**Kick-off memo: folding camera drone**

Sales wants a small folding four-rotor camera drone for walkers and travellers who want aerial pictures without carrying a hard case. We plan 50,000 a year. The factory cost aim is 55 US dollars, with battery and without remote control.

**Targets**
- Take-off mass 249 g, because stricter flying rules start at 250 g in our main markets.
- 20 minutes of hover on one charge.
- Folded, with blades in place, it goes into a bag pocket of 220 × 170 × 70 mm.
- 4K camera that can look from level to straight down while flying. Pictures must not show rotor shake.
- Live video at 500 m in the open.
- It holds its position by satellite outdoors, and by sight of the ground when low.

**Use**
- Dry outdoor weather, 0 to 40 °C.
- The user changes the battery by hand, without tools, and charges it outside the aircraft.
- The user can replace a broken blade with a small screwdriver.
- A rough landing or a bump against a branch must not break it. Take a knock of seven times its own weight on any rotor or landing foot.

**Interfaces**
- Charging by a USB-C receptacle, shell 8.94 × 3.26 mm.
- Pictures go on a microSD card, 15 × 11 × 1 mm, which the user can reach from outside.

Layout, processes and suppliers are open. Please come back with a concept that shows where the grams go, since mass and flight time will pull against each other. Tell us plainly about any target that you don't expect to reach.

# The design

**What 249 g and 20 minutes allow**

The aircraft weighs 2.44 N, so each rotor lifts 0.61 N in hover. Rotor size settles the power. A 147 mm rotor sweeps 0.017 m², which gives an ideal 2.3 W a rotor, or 9.4 W for four. With about 32% of the electrical power doing useful work, that becomes 29 W. Electronics add 4 W, so I plan for 33 W.

Rotors of 100 mm would fold more easily, but the rotor share grows by 147/100, to 47 W in all. The same battery would then last 16 minutes. The large rotors stay.

Two 1.7 Ah lithium-ion pouch cells in series hold 7.4 × 1.7 = 12.6 Wh, enough for 23 minutes at 33 W. A single-cell supply would double the current. Four motors at 4.5 A and the boards already draw up to 19 A from two cells, and 38 A would overload the 21 A battery connector.

**Long arms that fold past each other**

Open, the rotors stand 194 mm apart across and 166 mm along, so the aircraft spans 341 mm over its blades. It has to fold. Each arm is 98 mm long from hub to tip. Folded end to end at one height, two would need 197 mm. The rear blades, swung back, already take 192 mm across, so only the pocket's 170 mm side is left for the arms.

So the arms overlap at two heights. The front pivots sit 27.5 mm above the rear ones. The rear arm's beam ends at z = 21 mm and its rotor at 30, and the front arm's beam begins at 37. Each arm turns 122° about an upright axis. The high front arms carry 35 mm legs. At the rear the aircraft rests on two belly pads.

The price is a fixed order: rear arms fold first and front arms open first, because the front legs tuck in behind the rear hinges.

**A hinge that the motor can't turn**

A motor's peak torque, 0.018 N m, tries to fold its own arm. A plain friction joint under 30 N, at a 4 mm mean radius and a friction of 0.2, holds only 0.024 N m. I use a sprung face cam instead. Its teeth rest partway down helical flanks at both stops, which presses the arm home and takes out the play. Climbing out takes about 38 N × 2.7 mm × 0.9 = 0.09 N m, plus seat friction.

The same spring keeps the arm seated. Lift would tip the arm about the far edge of its seat, which has a radius of 5.5 mm. So 30 N balance 30 × 5.5 / (84 + 5.5) = 1.8 N at the rotor, and the weight of arm and motor adds almost 0.2 N. The rotor gives 1.7 N at most. That margin is small, so the controller caps each rotor at 1.3 N, twice the hover lift: 2.0/1.3 = 1.5 keeps the arm from rocking in flight, at some cost in climb.

A hollow zinc pin holds spring and cam, so the three go in as one cartridge. Its two screws stand 5.3 mm to one side of the spring. Heels that reach 4.1 mm past them bear on webs in the body, so each screw carries (30 + 30 × 5.3/4.1)/2 = 34 N, and 44 N as the arm folds.

**Motors and blades**

Hover takes about 7 mN m at 7,500 rpm. At 12,000 rpm this grows with the square of speed to 18 mN m. A bought 1503 outrunner of 2,400 rpm/V gives 4 mN m an ampere: 12 lasting at 3 A, and 18 at 4.5 A for seconds. It drives the rotor directly, on two 2 × 5 × 2.5 mm ball bearings.

Each blade swings on a shoulder screw with a cross recess, so it lies back for packing and comes off with a screwdriver. At full speed a blade pulls 62 N. The hub's two walls, 1.1 × 4.4 mm each, carry 62/9.7 = 6.4 MPa on average. The peak at the bore, the weld line and fatigue have still to be worked out for the glass-filled nylon.

**One tilt axis on soft mounts**

A three-axis gimbal would steady the picture better. Even at 5 g each its three motors weigh 15 g, against 2 g for a servo, and the cost aim can't carry them and their drivers. One small servo tilts the head from level to 90° down. Even a 10 g head with its centre 12 mm off the axis asks 1.2 mN m; the servo is rated at 10.

The servo lies inside the head, since the 5.4 mm cheeks are too thin for it. The leads leave through the hollow trunnion opposite. The unit hangs on four silicone dampers with 1.3 mm waists and rings at about 70 Hz, below the rotors' 125 Hz.

**A battery that forms the tail**

The pack slides through the tail into a tunnel that is also the backbone of the main frame. Play is about 0.4 mm a side, narrowing to 0.15 mm at the socket so that the contacts meet. A sprung latch hooks behind the top cover's rear wall. The pack carries its own charger, protection, USB-C socket, charge lamps and power button. Its case is flame-retardant PC-ABS, welded shut by ultrasound.

**Boards, heat and leads**

The flight and motor board lies over the tunnel, with the GPS board ahead of it under the plastic cover. The video board lies in the belly, where its card slot opens on the right flank. Its 1.2 W processor heats a finned aluminium plate above 18 belly vents. The flow sensor looks down through the belly cover.

Motor wires run inside the arms and bend round the pivot barrels. The video aerials sit in the front legs, clear of the battery. The supply leads are twisted, so that the compass sees almost no current loop.

**Tools for 50,000 sets**

At this volume every shell is injection moulded:
- ABS for the top and belly covers, the nose and the camera's shells and bracket.
- PC-ABS for the lower shell and main frame, which carry the hinges.
- PA6-GF30 for arms, legs and blades.

Walls are about 1 mm and drafted. The arms open downward, so that one core forms the wire channel. Thread-forming screws go straight into the plastic and save inserts. The pivot pins are die cast, the cams moulded in acetal, the dampers pressed and the heat plate stamped.

**Order of assembly and service**

1. Build each arm with motor, leads, channel cover and leg or cap.
2. Hang the camera unit on the main frame, and screw the frame to the lower shell.
3. Set in the arms and screw down their hinge cartridges.
4. Fit the flight and GPS boards, then solder and plug the leads.
5. Fit nose and top cover, then the video board, heat plate and belly cover.
6. Fit the blades and slide in the battery.

The flow sensor and belly lamp have looped leads, so they are plugged while the belly cover stands open. Changing an arm means unsoldering three wires, and at the front unplugging the video aerial too.

**Check against the memo**

- 249 g: not met on present figures. The pieces add up to about 253 g before leads: 60 for the cells, 33 for the four motors, 10 for the other bought parts, and about 150 for the mouldings, bare boards, pivot pins, screws and other small pieces. Much of that is estimated bought parts, so the first sample must be weighed before it is labelled. The excess, the leads and the small parts on the boards must be saved on the shells and on the pivot pins, cast in aluminium if their 0.85 mm sleeves can be filled; how much is to be worked out. Cells of 1.5 Ah would take off about 7 g more, but they give 7.4 × 1.5 / 33 = 0.34 h only when run flat, so with them I expect to miss the 20 minutes.
- 20 minutes: 23 by calculation at 249 g, or 20 with the smaller cells, both with nothing kept back for landing. Not shown yet: 20 minutes use 11 of the 12.6 Wh, which leaves 13% for landing and cold. The loss in the cold must be worked out from the cells' data sheet, then tested at the true mass and at 0 °C.
- Folded size: met, at about 192 × 146 × 58 mm against 220 × 170 × 70, with the blades swung back. The rear blades set the width.
- Camera range: met, 0 to 90°. 4K rests on the bought module and processor; recording is to be tested. The lens takes in 80° from corner to corner, so a level picture ends 36° to each side, and the front rotors begin at about 38°. A 110° lens would catch their blades in the upper corners. Freedom from shake is to be tested: the dampers still pass about 1/((125/70)² − 1) = 46% of the up-and-down shake, and need thinner waists if it shows. There is no stabilising against the aircraft's own rolling.
- 500 m video and position holding: to be tested.
- Tool-free battery change and charging outside the aircraft: met. A finger moves the latch 1.7 mm against about 7 N, and the pack holds socket and charger.
- Blade change with a screwdriver: met. Liquid thread lock would have to be renewed each time, and if it were forgotten a blade could fly off. The screws therefore carry a nylon locking patch, which grips again when refitted, but less each time, so spare blades must come with new screws; its hold at full speed is to be tested.
- USB-C: met, with a shell of 8.94 × 3.26 mm. microSD: not shown; the opening in the right flank is there, but the card socket isn't in the model yet and is left to the video board's layout.
- Knock of 17 N: not shown. It far exceeds the 2.0 N that keep an arm seated, so pin and stub axle must carry 17 × 84 = 1,400 N mm. Their stress and the root's must be worked out, then tested. The arm root, stepped down to 8.6 mm and slotted for the leads, is where I expect trouble.
- 0 to 40 °C: to be tested, above all the video processor at 40 °C. The vents are open, so it is for dry weather only.
- 55 dollars: not costed; quotes for parts and tools are needed before release. The single servo, the moulded shells and the screws without inserts serve it.
- Before boards are ordered, the pin orders of processor, Wi-Fi module, motor drivers, charger and protector must be checked against their data sheets.

The savings in mass are not in the model that follows. Please don't release it before the mass is settled, the quotes are in, the arms have taken the knock, and the blades and their screws have held at full speed.

design.py (build123d, millimetres) builds the pieces and their assembly, and ends with product, the parts list, where each made piece names the folder of its shop programs. Its other words: bodies: what moves as one, the first standing still; joins: how the copies of a body hold; joints: a tree, each at 0 in the pose drawn; stops: copies that meet at the end of a range; followers: pushed along until they touch; springs: their two ends; cables: drawn only; order: each copy with the way it comes from, and how far; show: about six seconds of the product at work; yearly: how many are made in a year; spec: the ratings, loads, sizes and flows of such a product; drives: what moves each axis; balances: it walks, flies, swims or balances. Part 1 of 3:

FILE: design.py
"""Folding 249 g camera quadcopter. The nose points to -y, the aircraft's left is +x."""
from functools import cache
from math import atan2, cos, radians, sin, tan

from build123d import *


# ---------------------------------------------------------------- sizes
WALL, COVER_WALL, HULL_WALL, THIN = 1.05, 1.15, 1.1, 0.95  # THIN: belly cover and battery
DRAFT = tan(radians(1))
RIB_DRAFT = tan(radians(0.6))
SIDES = (1, -1)

# thread-forming screws 1.7
SCREW_D, SCREW_L, LONG_SCREW_L = 1.7, 5, 8
PILOT_D, CLEAR_D, BOSS_D, WELL_D, DIMPLE_D = 1.35, 2.0, 3.6, 3.7, 5.6

# body; outlines are (x, y, corner radius), given for the left half
PLAN_Z = 50
NOSE_PLAN = [(0, -72.2, 100), (20.3, -68.8, 4), (23.3, -62, 3), (32, -57, 3), (34.3, -12, 3)]
FLANK_X, WAIST_Y = 23, -0.5
PLAN = NOSE_PLAN + [(FLANK_X, WAIST_Y, 1.5), (FLANK_X, 69.6, 7), (0, 72.6, 100)]
CROWN = [(0, -61.5, 45), (15, -59, 6), (15, 61, 6), (0, 63, 45)]
CROWN_Z, CROWN_R, CREASE_Z, ROOF_SLOPE = 54.5, 130, 53.6, 0.29
EDGE_R, NOSE_LIP, LIP_BEVEL = 1.1, 1.7, 0.35
SEAM_HIGH, SEAM_LOW, HULL_Z = 36.7, 22, 7.8
SEAM = [(-80, SEAM_HIGH, 0), (4, SEAM_HIGH, 4), (9, SEAM_LOW, 4), (80, SEAM_LOW, 0)]
BELLY_SEAM = [(-40, 9, 0), (-21.5, 9, 2), (-15, 14, 2), (20, 14, 2), (26, 9, 2), (80, 9, 0)]
POD_Y, TAIL_Y, TAIL_LEAN, TAIL_LIP_Z, WING_LIP_Z = -52.7, 63, 0.3, 47.7, 45.9
HULL_X = 23.5
CHIN = [(-76, 38, 0), (-57, 29, 6), (-34, 26, 2), (-29, HULL_Z, 2)]
SHOULDER_Z, ARMPIT_Z = 32.8, 28
BULGE = [(21, 30.4, 0), (34.7, 39.4, 2), (33.9, 57.4, 2), (21, 62.8, 0)]
BULGE_TOP, BULGE_SLOPE = 28.6, 0.2
VENT_YS, VENT_Z, VENT_L, VENT_H = (42.5, 51), 48.6, 7.5, 1.0
CARD_Y, CARD_W, CARD_RELIEF = 12.5, 12.5, 0.3  # microSD, 11 wide
CAMERA_BAY_X, CAMERA_BAY_Y = 18.6, -40.5
COVER_SCREW_FRONT, COVER_SCREW_REAR = (27.5, -44), (12.5, 57)

# battery tunnel and belly bay
FLOOR_Z, DECK_Z, TUNNEL_X, TUNNEL_FRONT, TUNNEL_REAR = 20, 44.4, 17.2, -16, 61
BAY_TOP = FLOOR_Z - HULL_WALL
BAY_FRONT, BAY_WAIST_Y, BAY_REAR_X = -22.5, 30.5, 18
FRAME_SCREWS = [(s * 20, y) for s in SIDES for y in (4, 26)]
GUIDE_H, MOUTH_BEVEL = 0.27, 0.55
LEAD_HOLE, LEAD_HOLE_L = (15, -20), 13.4
COAX_HOLE, COAX_HOLE_D = (20.2, LEAD_HOLE[1]), 3.2  # a U.FL plug drops straight through it and the floor's slot
KEEL = [(0, -26.3, 0), (22.5, -26.3, 9), (22.5, 25, 12), (17.5, 35, 5), (17.5, 65.5, 9), (0, 65.5, 0)]
KEEL_Z, KEEL_TOP, KEEL_FLARE, BAND, BELLY_X = 4.5, 14, 7, 1.2, 23.1
BELLY_SCREWS = [(0, -16), (0, 54.5)]
BELLY_VENT_XS, BELLY_VENT_YS, BELLY_VENT_L, BELLY_RIB_YS, BELLY_RIB_H = (-10, -6, -2, 2, 6, 10), (-3, 7, 17), 8, (-8, 2, 12, 22), 2.5
FLOW_Y, LAMP_Y, LAMP_Z, LAMP_LENS_D = 34, 46, 9.5, 6
PAD_X, PAD_Y, PAD_W, PAD_L, PAD_T = 7.5, 41, 4.2, 10, 1

# nose
FASCIA_LEAN, POD_BEVEL = 1.8, 0.7
POD = [(21, -66, 0), (33.3, -59.4, 1.2), (34, POD_Y + 3, 0), (21, POD_Y + 3, 0)]
EYE_AT, EYE_ANGLE, EYE_D, EYE_T = (28.1, -62.2, 42.3), 28.2, 8.4, 1.1
STRIP_Z, STRIP_L, STRIP_H, STRIP_BACK = 44, 25, 2.8, -68.5

# arms; in an arm's own frame x runs outward from the pivot, and it folds toward -y
PIVOT_X, PIVOT_Y, ARM_Z = 29, {"front": -23, "rear": 46}, {"front": 37, "rear": 9.5}
SWEEP, FOLD = 31, 122
SEAT_X, SEAT_Y, SEAT_R, SEAT_TOP, SEAT_LOW = 83.5, 6.5, 9.2, 7.5, -2
BEAM_IN, BEAM_OUT, BEAM_H, ROOT_H = SEAT_Y - SEAT_R, 7.5, 11.5, 8.6
HUB_R, BARREL_R, ROOT_TAPER = 5.6, 4.5, 6.7
SLOT_LOW, SLOT_HIGH, SLOT_END = 2.2, 6.2, 9.5
STEP_X, STEP_ANGLE, STEP_RUN = 18, 43, 2.8
ARM_UNDER = [(-20, 0, 0), (70, 0, 7), (76.5, SEAT_LOW, 7), (110, SEAT_LOW, 0)]
ARM_OVER = [(110, SEAT_TOP, 0), (74.2, SEAT_TOP, 2), (68, BEAM_H, 8), (-20, BEAM_H, 0)]
ARM_WALL, MOTOR_Z, CUP_Z = 1.1, 6, 4.8
ROOT_CELLS = [[(4, 2.3, 0.5), (8.2, 2.3, 0.5), (8.2, 5.1, 0.5), (4, 4.6, 0.5)], [(9.4, 2.3, 0.5), (13.2, 2.3, 0.5), (16.2, 6, 0.5), (9.4, 5.3, 0.5)]]
CHANNEL_SCREWS, CHANNEL_BOSS_Z, CHANNEL_COVER_X = [(26, 1.3), (60, 1.3)], 2.4, 6.8
CAP_SCREWS, CAP_BOSS_Z, CAP_FLAT = [(-0.8, s * 5.2) for s in SIDES], 0.6, 7.5
LEG_RIB = [(-6.6, 2), (1.9, 2), (4, 4.3), (5.9, 4.3), (5.3, 5.35), (3.5, 5.35), (1.4, 3.05), (-6.6, 3.05)]
LEG_W, LEG_OUT, LEG_LUG_H, LEG_NOTCH_H, BUMPER_H = 10.6, 10.8, 2.9, 5, 4

# hinge
SLEEVE_D, SLEEVE_BORE, STUB_D, STUB_L, JOURNAL_PLAY, THRUST_R, THRUST_H = 6.9, 5.2, 3.8, 2.7, 0.15, 5.5, 0.3
FLANGE_Z, FLANGE_T, FLANGE_R, EAR_D, COLLET_D, COLLET_H = 8.9, 1.5, 3.5, 4.2, 3.2, 0.5
# each ear runs on past its screw in a heel, which bears on the post's web against the detent spring's push
PIN_EARS, HEEL_W, HEEL_L, WEB_T = [(-5.3, s * 7.5) for s in SIDES], 5.8, 1.2, 2.4
# lobes and teeth have helical flanks, 31 degrees steep; RAMP and the widths of their tops are angles about the pivot
BARREL_FLOOR, LOBE_R, LOBE_H, RAMP, TOOTH_TOP = 1.2, 2, 0.9, 33, 40
# at either stop a tooth lies DETENT_DEPTH down a flank, clear of the floor, and presses the arm home: folding takes 0.1 N m, over five times the motor's peak torque
DETENT_DEPTH = 0.5
LOBE_TOP = FOLD - TOOTH_TOP - 2 * RAMP * DETENT_DEPTH / LOBE_H
CAM_D, CAM_T, CAM_FLAT, KEY_W, KEY_H, PIP_H = 6.7, 1, 3.1, 2.3, 2.8, 0.8
CAM_Z = BARREL_FLOOR + 2 * LOBE_H - DETENT_DEPTH
SPRING_Z, SPRING_TOP = CAM_Z + CAM_T, 9.5
SLEEVE_Z = SPRING_Z + DETENT_DEPTH + 0.15
# 30 N on the thrust face keep the arm seated up to 2 N of lift; a rotor gives 1.7 N at most, and the controller caps it at 1.3 N
DETENT_WIRE, DETENT_OUTER, DETENT_FREE, DETENT_COILS = 0.8, 4.8, 7.6, 3.5
DETENT_FITTED = SPRING_TOP - SPRING_Z

# motor 1503 and blades
BELL_D, BELL_LOW, BELL_TOP, BRIDGE_W, BRIDGE_T = 18, 2, 9, 5.6, 2
BASE_D, BASE_T, STATOR_D, STATOR_Z, STATOR_H, SHAFT_D = 14.2, 2, 15, 3, 3, 2
MOTOR_PCD, MOTOR_SCREW_ANGLES = 11, (60, 180, 300)
BLADE_PIVOT, BLADE_HUB_D, BLADE_HUB_H = 5, 5.4, 4.4
SHOULDER_D, END_PLAY, BLADE_HEAD_D, BLADE_HEAD_H = 3, 0.15, 4.6, 1.1
STUD_H, THREAD_L, RUN_OUT = 1.2, 3, 0.6  # the bell's tapped studs stand inside the hubs
BLADE_PLAN = [(1, -2.3), (6.5, -3.8), (11.5, -8), (15.5, -10.7), (20, -10.6), (30, -8.8), (45, -6), (60, -3.5), (66.6, -2.1),
              (68.4, 0), (65.6, 2.7), (58, 4.4), (45, 5.8), (30, 6.8), (16, 7), (10, 5.9), (5, 3.5), (1, 2.3)]
# x, middle of the chord, half chord, height, slope, thickness
BLADE_ROWS = [(-12, 0, 5, 2.5, 0.1, 2.6), (1, 0, 6.5, 2.6, 0.2, 2.2), (14, -1.8, 9.8, 2.7, 0.27, 1.35), (27, -1.3, 9.2, 3, 0.23, 1.15),
              (40, -0.4, 7.6, 3.5, 0.2, 1.05), (53, 0.2, 5.9, 4.1, 0.17, 1), (66, 0.2, 4.2, 4.7, 0.15, 0.95), (79, 0, 3, 5.3, 0.14, 0.95)]
BLADE_CAMBER, BLADE_EDGE = 0.011, 0.5

# camera; its own frame stands on the tilt axis
TILT_Y, TILT_Z, TILT = -57.5, 22.8, 90
HEAD_X, HEAD_Z, HEAD_FRONT, HEAD_BACK, COLLAR_D = 11, 9, 11, 12, 14
CHEEK_IN, CHEEK_OUT, CHEEK_R, CHEEK_BACK = 12, 17.4, 8.5, 15
BRACKET_Z, BRACKET_T = 14.8, 1.1
TRUNNION_D, TRUNNION_BORE, SPLINE_D, SPLINE_FLAT, LENS_D, MODULE_W = 6, 3.6, 3, 1.1, 7, 8.5
SLIT_W, NOTCH_YS = 1.2, (2, 9)
HEAD_SCREWS = [(5.4, 5.9), (-5.4, -5.9)]
CHEEK_SCREWS = [(-15, 18), (-10.5, 18)]
DAMPERS, DAMPER_NECK, DAMPER_D, DAMPER_WAIST = [(s * 6.5, y) for s in SIDES for y in (-5, 11.5)], 3, 5, 1.3
DAMPER_TAIL_D, DAMPER_TAIL_L, DAMPER_LEAD_IN = 1.4, 5.5, 0.3
SERVO_X, SERVO_Y, SERVO_T = (-6.6, 8), (-3.1, 10.4), 6.2

# battery
CASE_X, CASE_FRONT, CASE_SPLIT, CASE_LOW, CASE_TOP, CASE_BEVEL = 16.7, -12.5, 28, 20.1, 43.1, 1.5
APRON_Y, APRON_T, APRON_X, WELD_LEDGE_X, WELD_RIDGE_H, WELD_T = 64.7, 1.3, 22.2, 20.9, 0.3, 0.1
CELL_W, CELL_L, CELL_T, CELL_Y, CELL_Z = 30, 65, 8, 28, CASE_LOW + THIN  # pouch cell 803065
TAB_X, TAB_W, TAB_T, TAB_LAP = 8.5, 5, 0.2, 3
FOAM_W, FOAM_L, FOAM_T = 12, 50, 7  # the lid squeezes it by 27%
PLUG_W, PLUG_GAP, CONTACT_XS = 14, 0.4, (-5, -3, -1, 1, 3, 5)  # three blades to each pole
THERMISTOR_AT = (11.5, 52)
CAP_LOW, GRIP_X = 9, 9.7
CAP_FACE = [(0, CAP_LOW, 0), (22.7, CAP_LOW, 3), (23.5, 25, 200), (23.1, TAIL_LIP_Z - 0.1, 0.3), (0, TAIL_LIP_Z - 0.1, 0)]
PANEL_Z, PANEL_L, PANEL_H, PANEL_Y = 17.3, 32, 10, 73.2
USB_X, USB_W, USB_H, USB_L = 8.2, 8.94, 3.26, 7.5  # USB-C receptacle shell
BUTTON_X, BUTTON_L, BUTTON_H, BUTTON_GAP, SWITCH_TRAVEL = -8.6, 11.3, 6, 0.25, 0.25
GAUGE_XS, GAUGE_Z, GAUGE_W, GAUGE_H = (-12, -4, 4, 12), 28.5, 1.4, 3.6
LATCH_X, LATCH_LOW, LATCH_TRAVEL, LATCH_SEAT, LATCH_SHELF, LATCH_SPRING_Y = 7.3, 37.1, 1.7, 41.8, 35, 66.6
LATCH_POCKET_ZS, LATCH_RIDGE_Y, LATCH_RIDGE_H, LATCH_LIP_H = (43.4, 46.3), 72.8, 1.5, 0.2
HOOK_Y = 70  # 0.5 short of the cover's lip when the cap's rim meets the cover
LATCH_WIRE, LATCH_OUTER, LATCH_FREE, LATCH_COILS = 0.4, 3.2, 9.6, 8  # 4.2 N at rest, 6.7 N pressed
LATCH_FITTED = LATCH_SEAT - LATCH_SHELF

# boards: size, holes and place
BOARD_T, PACK_T, BOARD_HOLE_D, POST_Z = 0.8, 1.0, 2.0, 47.9
FLIGHT_SIZE, FLIGHT_Y, FLIGHT_HOLES = (37, 54), 26, [(s * x, y) for s in SIDES for x, y in ((15.5, -24), (14.5, 24))]
GPS_SIZE, GPS_Y, GPS_HOLES = (30, 30), -28, [(s * 12, y) for s in SIDES for y in (12, -4)]
VIDEO_SIZE, VIDEO_Y, VIDEO_Z, VIDEO_HOLES = (42, 42), 8, 16.1, [(0, -17.8), (4.3, 17.8), (-4.3, 17.8)]
PACK_SIZE, PACK_Z, PACK_HOLES = (40, 23), 22.2, [(s * 17.3, 2) for s in SIDES]
LAMP_SIZE, LAMP_T, LAMP_POST_X = (24, 6), 0.8, 10.8
CHIP_W, CHIP_T, CHIP_Y, THERMAL_PAD_T = 10, 0.9, -3, 1.0
PLATE_T, PLATE_W, PLATE_L, PLATE_FLAT, PLATE_BEND = 0.6, 14, 41, 24, 45
PLATE_TOE_W, PLATE_TOE_Y, FIN_X, FIN_YS, FIN_L, FIN_BEND = 6.4, -10, 8, (-5.5, 10.5), 9, 25
PATCH_W, PATCH_T, PATCH_PIN = 18, 2, (0, 3.5)
# where the leads end, in each board's own frame; a socket's mouth lies MOUTH from its place
PHASE_X, PHASE_Y, PHASE_PITCH, MOUTH = 17, {"front": -12, "rear": 12}, 3.3, 2.6
SUPPLY_PADS, AERIAL_PAD = [(-15.9, 1.7), (-15.9, -1.7)], (2.5, 25.3)
NOSE_LAMP_PLUG, GPS_PLUG, LINK_PLUG = [(x, -23.8) for x in (-9.2, -1, 8.2)]
GPS_OUTLET, LAMP_PADS = (-GPS_PLUG[0], 11.8), (-7.3, 0)
CAMERA_PLUG, SERVO_PLUG, LINK_INLET, FLOW_PLUG, BELLY_LAMP_PLUG = (12.5, -17.2), (-7.6, -17.8), (-15.3, -17.8), (13.5, 17.8), (-11, 17.8)
COAX_PLUGS = [(-17.7, -9.5), (-12.3, -9.5)]
OUTPUT_PADS, THERMISTOR_PADS, THERMISTOR_PITCH = [(-4.4, 0.6), (-1.5, 0.6)], (-13.2, 0.9), 1.7

POSE = {"front left": (142, -5, -36), "front right": (-84, 68, 101), "rear left": (64, -68, -77), "rear right": (141, -15, -25)}


# ---------------------------------------------------------------- sketches and plain bodies
def outline(points, grow=0.0):
    """A closed sketch through (x, y, corner radius), set outward by grow."""
    corners = [Vector(p[0], p[1]) for p in points]
    turn = 1 if sum(a.cross(b).Z for a, b in zip(corners, corners[1:] + corners[:1])) > 0 else -1
    ends = []
    for k, corner in enumerate(corners):
        before, after = (corner - corners[k - 1]).normalized(), (corners[(k + 1) % len(corners)] - corner).normalized()
        bend = atan2(before.cross(after).Z, before.dot(after))
        out = Vector(before.Y + after.Y, -before.X - after.X).normalized() * turn
        corner += out * (grow / cos(bend / 2))
        if points[k][2]:
            convex = 1 if bend * turn > 0 else -1
            radius = max(points[k][2] + convex * grow, 0.1)
            run = radius * tan(abs(bend) / 2)
            ends.append((corner - before * run, corner - out * (convex * radius * (1 / cos(bend / 2) - 1)), corner + after * run))
        elif abs(bend) > 1e-9:
            ends.append((corner,))
    edges = []
    for this, following in zip(ends, ends[1:] + ends[:1]):
        if len(this) == 3:
            edges.append(Edge.make_three_point_arc(*this))
        if (following[0] - this[-1]).length > 1e-6:
            edges.append(Edge.make_line(this[-1], following[0]))
    return Wire(edges)


def both(half):
    """The whole outline of which half is the side x >= 0."""
    return list(half) + [(-x, y, r) for x, y, r in reversed(half) if x]


def rect(x0, x1, y0, y1, r=0):
    return [(x0, y0, r), (x1, y0, r), (x1, y1, r), (x0, y1, r)]


def oval(x, y, length, height):
    return rect(x - length / 2, x + length / 2, y - height / 2, y + height / 2, min(length, height) / 2)


def stack(points, levels, plane=Plane.XY):
    """A sketch lofted through (height, grow) levels: drafted walls and chamfers."""
    return Solid.make_loft([plane.offset(z) * outline(points, grow) for z, grow in levels], ruled=True)


def tapered(points, z0, z1, draft=DRAFT, grow=0.0, plane=Plane.XY):
    """A sketch extruded from z0, narrowing toward z1."""
    return stack(points, [(z0, grow), (z1, grow - draft * abs(z1 - z0))], plane)


def stack_y(points, levels):
    """The same along y, from a sketch in (x, z)."""
    return stack(points, [(-y, grow) for y, grow in levels], Plane.XZ)


def tapered_y(points, y0, y1, draft=DRAFT, grow=0.0):
    return tapered(points, -y0, -y1, draft, grow, Plane.XZ)


def across(points, x0=-60, x1=60, grow=0.0):
    """A sketch in (y, z) extruded along x."""
    return Solid.extrude(Face(Plane.YZ.offset(x0) * outline(points, grow)), (x1 - x0, 0, 0))


def along(points, y0=-100, y1=100, grow=0.0):
    """A sketch in (x, z) extruded along y."""
    return Solid.extrude(Face(Plane.XZ.offset(-y0) * outline(points, grow)), (0, y1 - y0, 0))


def block(x0, x1, y0, y1, z0, z1):
    return Solid.make_box(abs(x1 - x0), abs(y1 - y0), abs(z1 - z0), Plane((min(x0, x1), min(y0, y1), min(z0, z1))))


def rod(start, end, d, draft=0.0):
    """A round boss or hole, d across at start and narrowing toward end."""
    way = Vector(end) - Vector(start)
    plane = Plane(start, z_dir=way)
    if draft:
        return Solid.make_cone(d / 2, d / 2 - draft * way.length, way.length, plane)
    return Solid.make_cylinder(d / 2, way.length, plane)


def peg(at, z0, z1, d, draft=0.0):
    return rod((*at, z0), (*at, z1), d, draft)


def peg_y(at, y0, y1, d, draft=0.0):
    return rod((at[0], y0, at[1]), (at[0], y1, at[1]), d, draft)


def turned(profile):
    """A profile in (r, z) revolved about z."""
    return Solid.revolve(Face(Wire.make_polygon([(r, 0, z) for r, z in profile])), 360, Axis.Z)


def below(line, floor=-30):
    """The sketch of all that lies under a line."""
    return list(line) + [(line[-1][0], floor, 0), (line[0][0], floor, 0)]


def pair(*solids):
    """Features of the left side, with their mirror images."""
    return [*solids, *(s.mirror(Plane.YZ) for s in solids)]


def mirrored(at):
    return [(s * at[0], at[1]) for s in SIDES]


def polar(radius, angle):
    return radius * cos(radians(angle)), radius * sin(radians(angle))


def cut(solids):
    add(solids, mode=Mode.SUBTRACT)


def trim(solid):
    add(solid, mode=Mode.INTERSECT)


def common(first, *others):
    with BuildPart() as shared:
        add(first)
        for other in others:
            trim(other)
    return shared.part


def other_hand(piece):
    with BuildPart() as twin:
        add(piece)
        mirror(about=Plane.XZ, mode=Mode.REPLACE)
    return twin.part


# ---------------------------------------------------------------- skin
@cache
def roof(drop=0.0):
    """All that lies under the crowned top, lowered by drop."""
    with BuildPart() as under:
        add(stack(both(CROWN), [(0, 30), (CREASE_Z - drop - 30 * ROOF_SLOPE, 30), (CREASE_Z - drop + 5 * ROOF_SLOPE, -5)]))
        trim(peg_y((0, CROWN_Z - CROWN_R - drop), -100, 100, 2 * CROWN_R))
    return under.part


def walls(inset=0.0, z0=0, z1=60):
    """The body's plan, drafted outward toward the floor."""
    return tapered(both(PLAN), z0, z1, grow=DRAFT * (PLAN_Z - z0) - inset)


def pin_posts(end):
    return [(PIVOT_X + x, PIVOT_Y[end] + y) for x, y in PIN_EARS]


def hinge_posts(end, foot, wall):
    """Two screw posts, each with a cone that centres an ear of the pivot pin, and a web to the wall that carries the ear's heel."""
    top = ARM_Z[end] + FLANGE_Z
    posts = [solid for at in pin_posts(end) for solid in (peg(at, foot, top, BOSS_D + 0.3, RIB_DRAFT), peg(at, top, top + COLLET_H, COLLET_D, 0.8))]
    return posts + [tapered(rect(wall, x, y - WEB_T / 2, y + WEB_T / 2), foot, top, RIB_DRAFT) for x, y in pin_posts(end)]


def hinge_holes(end, floor):
    """The lower journal and the posts' pilot holes."""
    journal = peg((PIVOT_X, PIVOT_Y[end]), ARM_Z[end] - 6, ARM_Z[end], STUB_D + JOURNAL_PLAY)
    return [journal, *[peg(at, ARM_Z[end] + FLANGE_Z + COLLET_H, floor + 2, PILOT_D, RIB_DRAFT) for at in pin_posts(end)]]


def tail_edge(z):
    return TAIL_Y + TAIL_LEAN * (2 * z / TAIL_LIP_Z - 1)


def tail_room():
    """All that lies behind the cover's leaning tail edge and under its lip."""
    return across([(tail_edge(0), 0, 0), (90, 0, 0), (90, TAIL_LIP_Z, 0), (tail_edge(TAIL_LIP_Z), TAIL_LIP_Z, 0)])


def swing(end, z0, z1, gap=0.02, draft=DRAFT):
    """The sector that the left arm's root sweeps, between its open and its folded flank."""
    fore = -1 if end == "front" else 1
    flank = lambda x: Vector(x, HUB_R / cos(radians(ROOT_TAPER)) + x * tan(radians(ROOT_TAPER)))
    folded = lambda x: Vector(x, BEAM_IN).rotate(Axis.Z, -FOLD)
    corners = [p.rotate(Axis.Z, SWEEP) for p in (flank(-2), flank(20), Vector(25, -20), folded(24), folded(0))]
    points = [(PIVOT_X + p.X, PIVOT_Y[end] + fore * p.Y, 0) for p in corners]
    return stack(points, [(z, gap + draft * (z - ARM_Z[end])) for z in (z0, z1)])


def bulge_top(drop=0.0):
    height = lambda x: BULGE_TOP - drop - BULGE_SLOPE * (x - FLANK_X)
    return along(below([(15, height(15), 0), (40, height(40), 0)]))


# ---------------------------------------------------------------- top cover
@cache
def cover_room():
    with BuildPart() as room:
        add(walls(COVER_WALL))
        trim(roof(WALL))
    return room.part


def lip_bevel():
    """Leads the battery's end cap and hook under the tail's lip."""
    top = TAIL_LIP_Z + LIP_BEVEL
    grow = DRAFT * (PLAN_Z - top)
    with BuildPart() as bevel:
        add(block(-40, 40, tail_edge(TAIL_LIP_Z) + 1, 90, TAIL_LIP_Z - 0.1, top))
        cut(stack(both(PLAN), [(TAIL_LIP_Z - 0.2, grow - LIP_BEVEL - 0.18), (top + 0.1, grow + 0.12)]))
    return bevel.part


@cache
def cover_openings():
    """What the core leaves open under the cover's rim: seam, nose, tail and the front hinge windows."""
    nose = common(roof(NOSE_LIP), block(-50, 50, -90, POD_Y, 0, 60))
    return [across(below(SEAM)), nose, tail_room(), lip_bevel(), *pair(swing("front", 30, WING_LIP_Z, 0.5, -DRAFT), tapered(rect(30, 40, -35.4, -30), 30, WING_LIP_Z))]


def cover_vents(side):
    return [tapered(rect(y - VENT_L / 2, y + VENT_L / 2, VENT_Z - VENT_H / 2, VENT_Z + VENT_H / 2), side * 21, side * 26, 0, plane=Plane.YZ) for y in VENT_YS]


def bulge_pocket():
    with BuildPart() as pocket:
        add(tapered([(FLANK_X + 0.5, 33.3, 0), *BULGE[1:3], (FLANK_X + 0.5, 60.6, 0)], SEAM_LOW - 1, 30, grow=-WALL))
        trim(bulge_top(WALL * 1.1))
    return pocket.part


@cache
def make_top_cover():
    with BuildPart() as bulge:
        add(tapered(BULGE, SEAM_LOW - 1, 32))
        trim(bulge_top())
        chamfer([e for e in bulge.faces().sort_by(Axis.Z)[-1].edges() if e.center().X > 22], 0.9)
    with BuildPart() as cover:
        add(walls(z0=SEAM_LOW - 1))
        trim(roof())
        fillet([e for e in cover.edges() if e.bounding_box().min.Z > 46 and e.bounding_box().max.Z < 52], EDGE_R)
        add(pair(bulge.part))
        cut([cover_room(), *pair(bulge_pocket())])
        for opening in cover_openings():
            cut(opening)
        cut([*cover_vents(1), *cover_vents(-1)])
        # screw bosses
        for at, foot in ((COVER_SCREW_FRONT, SEAM_HIGH + 1.2), (COVER_SCREW_REAR, DECK_Z + 1.6)):
            add(pair(common(peg(at, 56, foot, BOSS_D + 0.3, RIB_DRAFT), roof(WALL / 2))))
        cut(pair(peg(COVER_SCREW_FRONT, SEAM_HIGH + 1.2, 46, PILOT_D, RIB_DRAFT), peg(COVER_SCREW_REAR, DECK_Z + 1.6, 52.4, PILOT_D, RIB_DRAFT)))
    return cover.part


# ---------------------------------------------------------------- lower shell
@cache
def hull(inset=0.0):
    """The lower shell's body: flanks, shoulders and chin."""
    top = SEAM_HIGH + 3
    with BuildPart() as shoulders:
        add(tapered(both(NOSE_PLAN + [(FLANK_X - 3, WAIST_Y + 3, 0)]), top, 20, grow=0.3 - inset))
        trim(along(both([(0, 2 * ARMPIT_Z - SHOULDER_Z, 0), (HULL_X - 10.5, 2 * ARMPIT_Z - SHOULDER_Z, 0), (HULL_X + 21, 2 * SHOULDER_Z - ARMPIT_Z, 0), (HULL_X + 21, 50, 0), (0, 50, 0)]), grow=-inset))
    with BuildPart() as body:
        add(tapered(rect(-HULL_X, HULL_X, -40, TAIL_Y + 10 * inset), top, 0, grow=0.05 - inset))
        add(shoulders.part)
        trim(across(CHIN + [(90, HULL_Z, 0), (90, 50, 0), (-76, 50, 0)], grow=-inset))
    return body.part


def hinge_pocket():
    """Room for the left rear arm's root, open to the top."""
    inner = BAY_REAR_X + 0.2
    points = [(inner, 31, 0), (23.5, 32.1, 0), *BULGE[1:3], (23.5, 61.7, 0), (inner, 61.7, 0)]
    return stack(points, [(ARM_Z["rear"] - THRUST_H, -WALL - 0.2), (SEAM_LOW + 1, -WALL + 0.02)])


@cache
def shell_upper_room():
    with BuildPart() as room:
        add(hull(HULL_WALL))
        cut(across([(BAY_FRONT - 2, 0, 0), (BAY_FRONT - 1, FLOOR_Z, 0), (TUNNEL_REAR + 20, FLOOR_Z, 0), (TUNNEL_REAR + 20, 0, 0)]))
        add(pair(hinge_pocket()))
    return room.part


def belly_plan():
    return both([(0, BAY_FRONT - 0.5, 0), (HULL_X + 2, BAY_FRONT - 0.5, 0), (HULL_X + 2, BAY_WAIST_Y, 0), (BAY_REAR_X + 0.9, BAY_WAIST_Y, 1),
                 (BAY_REAR_X + 0.9, TAIL_Y - 1, 0), (0, TAIL_Y - 1, 0)])


@cache
def shell_lower_room():
    """The belly bay, the seat of the belly cover and the card slot in the right flank."""
    bay = both([(0, BAY_FRONT, 0), (22, BAY_FRONT, 1), (22, BAY_WAIST_Y, 1), (BAY_REAR_X, BAY_WAIST_Y, 1), (BAY_REAR_X, TUNNEL_REAR - 1, 1), (0, TUNNEL_REAR - 1, 0)])
    with BuildPart() as room:
        add(common(tapered(belly_plan(), 0, 20, 0, 0.1), across(below(BELLY_SEAM))))
        add(block(-BAY_REAR_X - 1, BAY_REAR_X + 1, TUNNEL_REAR - 1, TAIL_Y, 0, BELLY_SEAM[-1][1]))
        add(tapered(bay, HULL_Z - 1, BAY_TOP, RIB_DRAFT))
        add(across([(CARD_Y - CARD_W / 2 - 0.5, 12, 0), (CARD_Y - CARD_W / 2, VIDEO_Z, 1.2), (CARD_Y + CARD_W / 2, VIDEO_Z, 1.2), (CARD_Y + CARD_W / 2 + 0.5, 12, 0)], -26, -20))
    return room.part


def tail_recess():
    return stack(rect(-22.1, 22.1, TUNNEL_REAR + 1.4, 80), [(0, -0.2), (SEAM_LOW + 1, 0.2)])


def floor_ramp():
    """The lead-in for the battery's nose."""
    return across([(TUNNEL_REAR - 0.6, FLOOR_Z, 0), (TAIL_Y, FLOOR_Z - 1.6, 0), (TAIL_Y, FLOOR_Z + 1, 0), (TUNNEL_REAR - 0.6, FLOOR_Z + 1, 0)], -BAY_REAR_X, BAY_REAR_X)


def camera_bay():
    return tapered(rect(-CAMERA_BAY_X, CAMERA_BAY_X, -90, CAMERA_BAY_Y, 2), 20, SEAM_HIGH + 1)


def floor_holes():
    driver = [peg(at, FLOOR_Z - 2, FLOOR_Z + 1, 5) for at in mirrored(COVER_SCREW_REAR)]
    leads = [tapered(oval(x, y, LEAD_HOLE_L, 3.6), FLOOR_Z - 2, FLOOR_Z + 1, 0) for x, y in mirrored(LEAD_HOLE)]
    return driver + leads


def video_posts():
    return [(-x, VIDEO_Y + y) for x, y in VIDEO_HOLES]


@cache
def make_lower_shell():
    ledge = ARM_Z["rear"] - THRUST_H
    with BuildPart() as shell:
        add(hull())
        add(pair(stack(BULGE, [(HULL_Z, -0.9), (HULL_Z + 0.7, -0.24), (SEAM_LOW, 0)])))
        trim(across(below(SEAM)))
        cut(shell_upper_room())
        cut(shell_lower_room())
        cut([camera_bay(), tail_recess(), floor_ramp()])
        cut(pair(swing("rear", ledge, SEAM_LOW + 1)))
        # hinge seats, posts and screw wells
        pivot = (PIVOT_X, PIVOT_Y["rear"])
        add(pair(peg(pivot, HULL_Z, ARM_Z["rear"] - STUB_L - 0.3, 7.4, 0.5)))
        add(pair(common(peg(pivot, ledge, ARM_Z["rear"], 2 * THRUST_R), tapered(BULGE, HULL_Z, SEAM_LOW, 0, -0.5)), *hinge_posts("rear", ledge, BAY_REAR_X + 0.8)))
        add(pair(common(peg(COVER_SCREW_FRONT, 24, SEAM_HIGH - 1.2, DIMPLE_D + 0.6, DRAFT), hull(WALL / 2))))
        add([peg(at, BAY_TOP, VIDEO_Z, BOSS_D + 0.2) for at in video_posts()])
        add([peg(at, BAY_TOP, KEEL_Z + 3, BOSS_D + 0.2, RIB_DRAFT) for at in BELLY_SCREWS])
        add(pair(tapered(rect(21.2, 22.25, 19.5, 23.5), FLOOR_Z, SEAM_LOW + 1.5, RIB_DRAFT)))
        cut(pair(*hinge_holes("rear", ledge)))
        cut(pair(peg(COVER_SCREW_FRONT, 24, SEAM_HIGH - 2.3, WELL_D + 0.4, DRAFT), peg(COVER_SCREW_FRONT, 24, SEAM_HIGH, CLEAR_D)))
        cut([peg(at, VIDEO_Z, FLOOR_Z, PILOT_D) for at in video_posts()] + [peg(at, KEEL_Z + 3, 15, PILOT_D, RIB_DRAFT) for at in BELLY_SCREWS])
        cut([peg(at, BAY_TOP, FLOOR_Z, CLEAR_D) for at in FRAME_SCREWS] + floor_holes())
    return shell.part


# ---------------------------------------------------------------- main frame
LEDGE_Z = SEAM_HIGH - 1.2
RISER_Y, LEDGE_END, LEDGE_RIB_H = -35.5, 1.5, 2.6


@cache
def frame_room():
    """The tunnel flares at its mouth, and narrows toward the socket to centre the battery."""
    guide, mouth, throat = TUNNEL_X - GUIDE_H, TUNNEL_X + MOUTH_BEVEL, TUNNEL_REAR - 1.5
    plan = [(0, TUNNEL_FRONT), (guide, TUNNEL_FRONT), (guide, 0), (TUNNEL_X, 4), (TUNNEL_X, throat), (mouth, TUNNEL_REAR), (mouth, 70), (0, 70)]
    tunnel = tapered(both([(x, y, 0) for x, y in plan]), FLOOR_Z, DECK_Z - 1, RIB_DRAFT)
    lintel = across(below([(throat, DECK_Z - 1, 0), (TUNNEL_REAR, DECK_Z - 1 + MOUTH_BEVEL, 0), (70, DECK_Z - 1 + MOUTH_BEVEL, 0)], CASE_TOP), -guide, guide)
    nose = tapered(rect(-TUNNEL_X, TUNNEL_X, -80, TUNNEL_FRONT - 1.3), LEDGE_Z, DECK_Z - 1, RIB_DRAFT)
    socket = tapered(rect(-PLUG_W / 2 - 0.15, PLUG_W / 2 + 0.15, TUNNEL_FRONT - 3, TUNNEL_FRONT + 1), FLOOR_Z, CASE_SPLIT + 0.05, RIB_DRAFT)
    heads = [peg(at, DECK_Z - 2, DECK_Z + 0.6, WELL_D) for at in mirrored(COVER_SCREW_REAR)]
    return [tunnel, lintel, nose, socket, *heads]


def board_posts():
    return [(x, FLIGHT_Y + y) for x, y in FLIGHT_HOLES] + [(x, GPS_Y + y) for x, y in GPS_HOLES]


def damper_holes(entry, far):
    """Four holes, chamfered on the side from which the dampers are drawn in."""
    inward = entry + (DAMPER_LEAD_IN if far > entry else -DAMPER_LEAD_IN)
    return [hole for at in DAMPERS for hole in (peg(at, entry, far, DAMPER_NECK), peg(at, entry, inward, DAMPER_NECK + 2 * DAMPER_LEAD_IN, 1))]


def frame_windows():
    deck = [rect(-11, 11, 6, 52, 3), rect(-9, 9, TUNNEL_FRONT + 2, 1, 3), rect(-9, 9, -34, TUNNEL_FRONT - 3, 3), rect(-3.4, 3.4, -61, -39, 3)]
    return [*(tapered(window, DECK_Z - 2, DECK_Z + 1, 0) for window in deck), *pair(peg(COAX_HOLE, LEDGE_Z - 1, SEAM_HIGH + 1, COAX_HOLE_D))]


@cache
def make_main_frame():
    outer, pivot = TUNNEL_X + WALL, (PIVOT_X, PIVOT_Y["front"])
    with BuildPart() as stops:
        add(tapered(rect(24.5, 31.2, -36.5, -28), SEAM_HIGH, SEAM_HIGH + 3, RIB_DRAFT))
        add(tapered(rect(24, 28, -12.5, -8.5), SEAM_HIGH, SEAM_HIGH + 3, RIB_DRAFT))
        trim(tapered([(20, -30.2, 0), (34, -39, 0), (34, 0, 0), (20, 0, 0)], SEAM_HIGH, SEAM_HIGH + 3, RIB_DRAFT))
        cut([swing("front", SEAM_HIGH - 1, SEAM_HIGH + 4), block(20, 28, -40, -20, 30, 45)])
    with BuildPart() as ledge:
        add(tapered([(TUNNEL_X, LEDGE_END, 0), (TUNNEL_X, RISER_Y, 0), (19.2, RISER_Y - 2, 0), (19.2, -48.5, 2), (40, -48.5, 0), (40, LEDGE_END - 23, 0), (TUNNEL_X + 1.2, LEDGE_END, 0)], LEDGE_Z, SEAM_HIGH, 0))
        # ribs under the seat carry the stops' loads and the detent spring's push to the posts
        ribs = [rect(PIVOT_X + 0.6, PIVOT_X + 1.9, -37, -13), rect(TUNNEL_X + 0.5, PIVOT_X, pivot[1] - 0.65, pivot[1] + 0.65)]
        ribs += [[(PIVOT_X + k * x, pivot[1] + k * y + d, 0) for k, d in ((0, -1.1), (0, 1.1), (1.2, 1.1), (1.2, -1.1))] for x, y in PIN_EARS]
        for rib in ribs:
            add(tapered(rib, LEDGE_Z, LEDGE_Z - LEDGE_RIB_H, RIB_DRAFT))
        add([peg(pivot, LEDGE_Z, LEDGE_Z - LEDGE_RIB_H, STUB_D + 2.6, RIB_DRAFT), peg(pivot, SEAM_HIGH, ARM_Z["front"], 2 * THRUST_R)])
        trim(hull(HULL_WALL + 0.1))
    with BuildPart() as frame:
        add(tapered(rect(-outer, outer, LEDGE_END - 1, TUNNEL_REAR), FLOOR_Z, DECK_Z, RIB_DRAFT))
        add(tapered(rect(-outer - 0.35, outer + 0.35, TUNNEL_FRONT - 1.3, LEDGE_END), LEDGE_Z, FLOOR_Z, RIB_DRAFT))
        add(tapered(rect(-outer, outer, RISER_Y, LEDGE_END), LEDGE_Z, DECK_Z, RIB_DRAFT))
        add(pair(ledge.part))
        # tongue that carries the camera, with a rib on each edge
        add(tapered(both([(0, -65.2, 0), (11.5, -65.2, 2), (11.5, RISER_Y - 5, 3), (16, RISER_Y + 1, 0), (0, RISER_Y + 1, 0)]), DECK_Z - 1, DECK_Z, 0))
        add(pair(tapered(rect(9.9, 11.1, -62, -29), DECK_Z, DECK_Z + 2.6, RIB_DRAFT)))
        add([peg(at, DECK_Z, POST_Z, BOSS_D + 0.2, RIB_DRAFT) for at in board_posts()])
        add(pair(peg(COVER_SCREW_REAR, DECK_Z, DECK_Z + 1.6, DIMPLE_D + 0.2)))
        add([peg(at, FLOOR_Z, FLOOR_Z + 5.8, BOSS_D + 0.4, RIB_DRAFT) for at in FRAME_SCREWS])
        add(pair(stops.part, *hinge_posts("front", SEAM_HIGH, TUNNEL_X + 0.5)))
        cut(frame_room() + frame_windows())
        cut([peg(at, POST_Z, DECK_Z - 1, PILOT_D, RIB_DRAFT) for at in board_posts()] + [peg(at, FLOOR_Z, FLOOR_Z + 4.8, PILOT_D, RIB_DRAFT) for at in FRAME_SCREWS])
        cut(pair(*hinge_holes("front", SEAM_HIGH)))
        cut(pair(peg(COVER_SCREW_FRONT, 30, 40, CLEAR_D), peg(COVER_SCREW_REAR, DECK_Z, 50, CLEAR_D)))
        cut([Pos(0, TILT_Y) * hole for hole in damper_holes(DECK_Z - 1, DECK_Z)])
    return frame.part


# ---------------------------------------------------------------- belly cover
def keel(inset=0.0):
    flare = KEEL_FLARE / (KEEL_TOP - KEEL_Z)
    return stack(both(KEEL), [(KEEL_Z + inset, -KEEL_FLARE + inset * (flare - 1.25)), (KEEL_TOP + 1, flare - 1.25 * inset)])


def pad_outline():
    return rect(PAD_X - PAD_W / 2, PAD_X + PAD_W / 2, PAD_Y - PAD_L / 2, PAD_Y + PAD_L / 2, 1.3)


def belly_pockets():
    return pair(stack(pad_outline(), [(PAD_T + WALL, -WALL + 0.05), (KEEL_Z + THIN + 0.5, -WALL + 0.12)]))


def belly_windows():
    vents = [tapered(oval(x, y, 1.6, BELLY_VENT_L), KEEL_Z - 1, KEEL_Z + 2, 0) for x in BELLY_VENT_XS for y in BELLY_VENT_YS]
    return vents + [peg((0, FLOW_Y), KEEL_Z - 1, KEEL_Z + 2, 5.1), peg((0, LAMP_Y), KEEL_Z - 1, KEEL_Z + 2, LAMP_LENS_D + 0.1)]


def card_relief():
    """Lowers the rim under the card slot, for the ridge on the card's end."""
    return across([(CARD_Y - CARD_W / 2, KEEL_TOP - CARD_RELIEF, 0), (CARD_Y + CARD_W / 2, KEEL_TOP - CARD_RELIEF, 0), (CARD_Y + CARD_W / 2 + 1, KEEL_TOP + 1, 0), (CARD_Y - CARD_W / 2 - 1, KEEL_TOP + 1, 0)], -26, -19)


@cache
def make_belly_cover():
    floor = KEEL_Z + THIN
    with BuildPart() as band:
        add(tapered(belly_plan(), 0, 20, 0))
        trim(block(-BELLY_X, BELLY_X, -50, 80, 0, 20))
        cut(across(below([(y, z - BAND, r) for y, z, r in BELLY_SEAM])))
    with BuildPart() as cover:
        add([keel(), band.part])
        trim(across(below(BELLY_SEAM)))
        trim(tapered(belly_plan(), 0, 20, 0))
        cut([keel(THIN), card_relief()])
        # ribs, feet, screw wells, lamp posts and windows
        add([common(tapered(rect(-BELLY_X, BELLY_X, y - 0.5, y + 0.5), floor, floor + BELLY_RIB_H, RIB_DRAFT), keel(THIN / 2)) for y in BELLY_RIB_YS])
        add(pair(stack(pad_outline(), [(PAD_T, 0), (KEEL_Z, 0.1)])))
        add([peg(at, floor, KEEL_Z + 3, DIMPLE_D + 0.1) for at in BELLY_SCREWS])
        add(pair(tapered(rect(LAMP_POST_X - 0.7, LAMP_POST_X + 0.7, LAMP_Y - 3, LAMP_Y + 3), floor, LAMP_Z, RIB_DRAFT)))
        cut(belly_pockets() + belly_windows())
        cut([peg(at, KEEL_Z, KEEL_Z + 2, WELL_D) for at in BELLY_SCREWS] + [peg(at, KEEL_Z, 10, CLEAR_D) for at in BELLY_SCREWS])
    return cover.part


def make_belly_pad():
    with BuildPart() as pad:
        with BuildSketch():
            RectangleRounded(PAD_W, PAD_L, 1.3)
        extrude(amount=PAD_T)
    return pad.part


def make_lamp_lens():
    with BuildPart() as lens:
        add(turned([(0, -THIN), (LAMP_LENS_D / 2 - 0.3, -THIN), (LAMP_LENS_D / 2, 0.3 - THIN), (LAMP_LENS_D / 2, 0), (LAMP_LENS_D / 2 + 1, 0), (LAMP_LENS_D / 2 + 1, 1.05), (0, 1.05)]))
    return lens.part


# ---------------------------------------------------------------- nose
def is_rim(edge, solid):
    """True where the top meets an upright wall."""
    return any(abs(face.normal_at().Z) < 0.1 for face in solid.faces() if edge in face.edges())


@cache
def nose(inset=0.0):
    """The fascia's body: the leaning front and the two eye pods."""
    front = both([*NOSE_PLAN[:2], (25.5, -57, 0), (0, -57, 0)])
    lean = lambda z: Pos(0, -FASCIA_LEAN * (PLAN_Z - z) / (PLAN_Z - SEAM_HIGH), z)
    pod = [(x, y + 0.9 * inset * (y < POD_Y), r) for x, y, r in POD]
    with BuildPart() as eye_pod:
        add(stack(pod, [(SEAM_HIGH - 0.5, -inset - 1.3), (SEAM_HIGH + 1, -inset), (53, -inset)]))
        trim(roof(NOSE_LIP + 0.1 + inset))
        if not inset:
            chamfer([e for e in eye_pod.edges() if e.bounding_box().min.Z > STRIP_Z and e.center().X > POD[0][0] + 0.2 and e.center().Y < POD_Y and is_rim(e, eye_pod.part)], POD_BEVEL)
    with BuildPart() as body:
        add(Solid.make_loft([lean(z) * outline(front, -inset) for z in (SEAM_HIGH - 1, 53)], ruled=True))
        add(pair(eye_pod.part))
        trim(roof(NOSE_LIP + 0.1 + inset))
        trim(across([(-80, SEAM_HIGH + inset + 0.3, 0), (POD_Y, SEAM_HIGH + inset, 0), (POD_Y + 9, SEAM_HIGH + inset, 0), (POD_Y + 9, 60, 0), (-80, 60, 0)]))
    return body.part


def fascia_cutout():
    return tapered(both([(0, -67.3, 0), (19.5, -67.3, 1.5), (22.8, -59, 0), (23.2, -40, 0), (0, -40, 0)]), 30, 60, 0)


def strip_slot(grow=0.0):
    return tapered_y(oval(0, STRIP_Z, STRIP_L, STRIP_H), -74, STRIP_BACK, 0, grow)


def eye_place(side):
    return Location((side * EYE_AT[0], *EYE_AT[1:])) * Rot(0, 0, side * EYE_ANGLE) * Rot(90, 0, 0)


def fascia_ear_plan():
    x, y = COVER_SCREW_FRONT
    return [(x - 3, POD_Y - 0.5, 0), (x + 3, POD_Y - 0.5, 0), (x + 2.6, y + 2.6, 2), (x - 2.6, y + 2.6, 2)]

@cache
def make_nose_fascia():
    ear_top = [(y, SEAM_HIGH + 1.2 + RIB_DRAFT * (COVER_SCREW_FRONT[1] - y), 0) for y in (-60, -30)]
    with BuildPart() as fascia:
        add(nose())
        cut(block(-50, 50, POD_Y - 0.1, 0, 0, 60))
        cut(nose(WALL * 1.1))
        cut([fascia_cutout(), strip_slot(0.05)])
        cut([eye_place(side) * turned([(0, -EYE_T - 0.05), (EYE_D / 2 - 0.7, -EYE_T - 0.05), (EYE_D / 2 + 0.45, 0.5), (0, 0.5)]) for side in SIDES])
        # ears that the front cover screws clamp
        add(pair(common(tapered(fascia_ear_plan(), SEAM_HIGH, SEAM_HIGH + 2, 0), across(below(ear_top)))))
        cut(pair(peg(COVER_SCREW_FRONT, 20, 40, CLEAR_D)))
    return fascia.part


def make_eye_insert():
    rim = EYE_D / 2
    with BuildPart() as eye:
        add(turned([(0, -EYE_T - 0.05), (rim - 0.75, -EYE_T - 0.05), (rim - 0.05, -0.15), (rim - 0.05, 0.15), (rim - 0.5, 0.15), (rim - 0.8, -0.05), (0, -0.05)]))
    return eye.part


@cache
def make_light_guide():
    with BuildPart() as guide:
        add(common(strip_slot(), nose()))
        # flange and the lamp board's two feet
        add(common(strip_slot(1.2), nose(WALL * 1.1)))
        add(pair(tapered_y(rect(LAMP_POST_X - 1, LAMP_POST_X + 1, STRIP_Z - 2.2, STRIP_Z + 2.2, 0.5), STRIP_BACK, STRIP_BACK + 1.2, 0)))
    return guide.part


# ---------------------------------------------------------------- arms
def arm_plan():
    tip, side, eighth = SEAT_X + SEAT_R, SEAT_Y + SEAT_R, tan(radians(22.5))
    heel = HUB_R * tan(radians(45 - ROOT_TAPER / 2))
    return [(-HUB_R, -HUB_R, HUB_R), (HUB_R * eighth, -HUB_R, HUB_R), (HUB_R * eighth + HUB_R + BEAM_IN, BEAM_IN, 2), (tip, BEAM_IN, SEAT_R), (tip, side, SEAT_R),
            (SEAT_X - SEAT_R * eighth, side, SEAT_R), (SEAT_X - SEAT_R * eighth - side + BEAM_OUT, BEAM_OUT, 10),
            ((BEAM_OUT - heel) / tan(radians(ROOT_TAPER)) - HUB_R, BEAM_OUT, 20), (-HUB_R, heel, HUB_R)]


def channel_plan():
    near, far = BEAM_IN + ARM_WALL, BEAM_OUT - ARM_WALL
    return [(6, near, 0.8), (SEAT_X - 2, near, 0), (SEAT_X - 2, far, 0), (18.5, far, 1), (14, 1.2, 1), (6, 1.2, 0.8)]


def arm_step(level, shift=0.0):
    """All that lies over the root, which steps up obliquely to the beam."""
    profile = [(-60, level, 0), (shift, level, 1), (shift + 2.5 * STEP_RUN, level + 2.5 * (BEAM_H - ROOT_H), 0), (-60, 30, 0)]
    return Pos(STEP_X, 0, 0) * Rot(0, 0, STEP_ANGLE) * along(profile, -30, 30)


@cache
def arm_room():
    """The wire channel, the cells behind the flank that meets the stop, and the cup under the motor, all open downward."""
    ceiling = [(-20, BEAM_H - 1.2, 0), (67.5, BEAM_H - 1.2, 6), (75, CUP_Z, 0), (110, CUP_Z, 0)]
    with BuildPart() as room:
        add(tapered(channel_plan(), SEAT_LOW - 1, BEAM_H, grow=DRAFT * (1 - SEAT_LOW)))
        add([tapered(cell, SEAT_LOW - 1, BEAM_H, RIB_DRAFT) for cell in ROOT_CELLS])
        trim(along(below(ceiling), -20, 30))
        cut(arm_step(SLOT_HIGH, -0.6))
        add(peg((SEAT_X, SEAT_Y), SEAT_LOW - 1, CUP_Z, 2 * (SEAT_R - ARM_WALL) + 0.1, DRAFT))
    return room.part


@cache
def arm_slot():
    """The groove round the barrel in which the motor lead lies."""
    with BuildPart() as slot:
        add(tapered_y(rect(-HUB_R - 2, SLOT_END, SLOT_LOW, SLOT_HIGH, 0.6), -8, -0.3, RIB_DRAFT))
        cut(peg((0, 0), 0, ROOT_H, 2 * BARREL_R))
    return slot.part


def leg_notch():
    width = LEG_W / 2 - 1.4
    return across([(SEAT_Y - width - 0.2, SEAT_LOW - 1, 0), (SEAT_Y + width + 0.2, SEAT_LOW - 1, 0), (SEAT_Y + width, SEAT_LOW + LEG_NOTCH_H, 1.2), (SEAT_Y - width, SEAT_LOW + LEG_NOTCH_H, 1.2)], SEAT_X + 5, SEAT_X + 12)


def lobes(top, z0, z1, outer):
    """Two opposite lobes of a face cam, standing on z0, with flat tops at z1."""
    def section(half, z):
        return Wire.make_polygon([(*polar(r, angle), z) for r, angle in ((1, -half), (6, -half), (6, 0), (6, half), (1, half))])
    lobe = Solid.make_loft([section(top / 2 + RAMP, z0), section(top / 2, z1)], ruled=True)
    with BuildPart() as crown:
        add([lobe, Rot(0, 0, 180) * lobe])
        trim(peg((0, 0), z0, z1, 2 * outer))
        cut(peg((0, 0), z0, z1, 2 * LOBE_R))
    return crown.part


def motor_holes():
    return [polar(MOTOR_PCD / 2, angle) for angle in MOTOR_SCREW_ANGLES]


def on_seat(at):
    return SEAT_X + at[0], SEAT_Y + at[1]


@cache
def arm(end):
    """The arm that folds clockwise."""
    pockets = [[(6.5, -1.5, 0.4), (16.8, -1.5, 0.4), (9.8, 5.6, 0.4), (6.5, 5.2, 0.4)]] if end == "front" else [
        [(6.5, -1.5, 0.4), (11.5, -1.5, 0.4), (6.5, 3.8, 0.4)], [(13, -1.5, 0.4), (17.2, -1.5, 0.4), (10.4, 5.6, 0.4), (6.6, 5.2, 0.4)]]
    bore = SLEEVE_D + JOURNAL_PLAY
    with BuildPart() as link:
        add(tapered(arm_plan(), SEAT_LOW - 1, BEAM_H + 1, grow=DRAFT * (1 - SEAT_LOW)))
        trim(along(ARM_UNDER + ARM_OVER, -20, 30))
        fillet([e for e in link.edges() if e.bounding_box().min.Z > SEAT_TOP - 0.01 and e.bounding_box().size.Y < 9.5 and (e.center().X < 67 or e.bounding_box().size.X > 0.05)], 0.5)
        cut(arm_step(ROOT_H))
        cut([tapered(pocket, ROOT_H + 1, ROOT_H - 1.4, 0) for pocket in pockets])
        cut([arm_room(), arm_slot()])
        if end == "front":
            cut(leg_notch())
        # bosses, motor seat and the barrel with its stub axle and detent lobes
        for x, y in CHANNEL_SCREWS:
            add([peg((x, y), BEAM_H - 1, CHANNEL_BOSS_Z, BOSS_D, RIB_DRAFT), tapered(rect(x - 0.5, x + 0.5, BEAM_IN + 0.7, y), BEAM_H - 1, CHANNEL_BOSS_Z + 0.3, RIB_DRAFT)])
        add([peg(on_seat(at), CUP_Z, CAP_BOSS_Z, BOSS_D, RIB_DRAFT) for at in CAP_SCREWS])
        cut([peg(at, 0, BEAM_H - 2.5, PILOT_D) for at in CHANNEL_SCREWS] + [peg(on_seat(at), 0, CUP_Z + 0.25, PILOT_D) for at in CAP_SCREWS])
        cut([peg((SEAT_X, SEAT_Y), MOTOR_Z, BEAM_H, BASE_D + 0.2), peg(on_seat((MOTOR_PCD / 2, 0)), CUP_Z, MOTOR_Z, 2.6)])
        cut([peg(on_seat(at), CUP_Z, MOTOR_Z, 1.9) for at in motor_holes()])
        add(turned([(0, 0), (STUB_D / 2, 0), (STUB_D / 2, 0.3 - STUB_L), (STUB_D / 2 - 0.3, -STUB_L), (0, -STUB_L)]))
        cut([peg((0, 0), ROOT_H, BARREL_FLOOR, bore, RIB_DRAFT), peg((0, 0), ROOT_H, ROOT_H - 0.4, bore + 0.6, 1), peg((0, 0), BARREL_FLOOR, 1 - STUB_L, 1.5, DRAFT)])
        add(Rot(0, 0, FOLD / 2 - SWEEP) * lobes(LOBE_TOP, BARREL_FLOOR, BARREL_FLOOR + LOBE_H, bore / 2 + 0.3))
    return link.part


def make_front_arm_right():
    return arm("front")


@cache
def make_front_arm_left():
    return other_hand(arm("front"))


def make_rear_arm_left():
    return arm("rear")


@cache
def make_rear_arm_right():
    return other_hand(arm("rear"))


@cache
def make_channel_cover_a():
    with BuildPart() as cover:
        add(tapered(channel_plan(), SEAT_LOW - 1, 3, 0, -0.1))
        trim(along(ARM_UNDER + [(x, z + 1, r) for x, z, r in reversed(ARM_UNDER)], -20, 30))
        cut([peg((SEAT_X, SEAT_Y), -5, 5, 2 * (SEAT_R - ARM_WALL) + 0.1), block(SEAT_X - 6.5, 100, -5, 10, -5, 5)])
        cut(block(0, CHANNEL_COVER_X, -5, 5, -1, 2))  # room for the gate's vestige, and for a pry bar
        add([peg(at, 1, CHANNEL_BOSS_Z, DIMPLE_D - 0.1) for at in CHANNEL_SCREWS])
        cut([peg(at, 0, CHANNEL_BOSS_Z - 1, WELL_D) for at in CHANNEL_SCREWS] + [peg(at, 0, 3, CLEAR_D) for at in CHANNEL_SCREWS])
    return cover.part


@cache
def make_channel_cover_b():
    return other_hand(make_channel_cover_a())


def leg_body(height, inset=0.0):
    """Leg or bumper under the motor seat, six-sided with a round outer face."""
    def section(z, back, front, half):
        points = [(back, -half + 2.6, 1.5), (back + 2.4, -half, 1.5), (front - 1.6, -half, 2), (front + 0.4, 0, 7), (front - 1.6, half, 2), (back + 2.4, half, 1.5), (back, half - 2.6, 1.5)]
        return Pos(0, 0, z) * outline(points, -inset)
    foot = SEAT_LOW - height
    if height > BUMPER_H:
        rows = [(SEAT_LOW + 3 * inset, 1, LEG_OUT, LEG_W / 2), (foot + inset, 1.6, 7.9, 4.4)]
    else:
        rows = [(SEAT_LOW + 3 * inset, 0.6, 7.4, 4.8), (foot + inset, 0.9, 7, 4.3)]
    return Solid.make_loft([section(*row) for row in rows], ruled=True)


def over_hollow(height):
    return Solid.extrude(leg_body(height, ARM_WALL).faces().sort_by(Axis.Z)[-1], (0, 0, 5))


def seat_cap(height):
    with BuildPart() as cap:
        add(leg_body(height))
        fillet(cap.faces().sort_by(Axis.Z)[0].edges(), 1.2)
        add(peg((0, 0), SEAT_LOW, SEAT_LOW + 1.1, 2 * (SEAT_R - ARM_WALL) - 0.2))
        cut(block(-SEAT_R, -CAP_FLAT, -5, 5, SEAT_LOW, 0))  # room for the gate's vestige, and a drain
        if height > BUMPER_H:
            with BuildPart() as lug:
                add(Solid.extrude(leg_body(height).faces().sort_by(Axis.Z)[-1], (0, 0, LEG_LUG_H)))
                fillet(lug.faces().sort_by(Axis.Z)[-1].edges(), 0.4)
                cut(peg((0, 0), SEAT_LOW, SEAT_LOW + LEG_LUG_H, 2 * SEAT_R + 0.2))
            # two ribs run from the leg's walls past the screws, and their heels bear under the motor seat
            for s in SIDES:
                rib = tapered([(x, s * y, 0) for x, y in LEG_RIB], SEAT_LOW + 1.1, CUP_Z - 0.1, RIB_DRAFT)
                add(common(rib, along(below([(-8, CUP_Z, 0), (-4.6, CUP_Z, 0), (-3, CUP_Z - 1.6, 0), (8, CUP_Z - 1.6, 0)]), -8, 8)))
        cut([leg_body(height, ARM_WALL), over_hollow(height)])
        # screw wells
        add([peg(at, SEAT_LOW + 1.1, CAP_BOSS_Z, DIMPLE_D - 0.2) for at in CAP_SCREWS])
        cut([peg(at, SEAT_LOW, CAP_BOSS_Z - 1.1, WELL_D - 0.1) for at in CAP_SCREWS] + [peg(at, SEAT_LOW, 3, CLEAR_D) for at in CAP_SCREWS])
    return cap.part


LEG_H = ARM_Z["front"] + SEAT_LOW


@cache
def make_leg():
    return seat_cap(LEG_H)


@cache
def make_rear_cap():
    return seat_cap(BUMPER_H)


# ---------------------------------------------------------------- hinge
def pip(z0, z1):
    """Holds a closed end of the spring, so that pin, spring and cam go in as one cartridge."""
    snug = DETENT_OUTER / 2 - DETENT_WIRE + 0.04
    return turned([(0, z0), (snug, z0), (snug, (z0 + 2 * z1) / 3), (snug - 0.25, z1), (0, z1)])
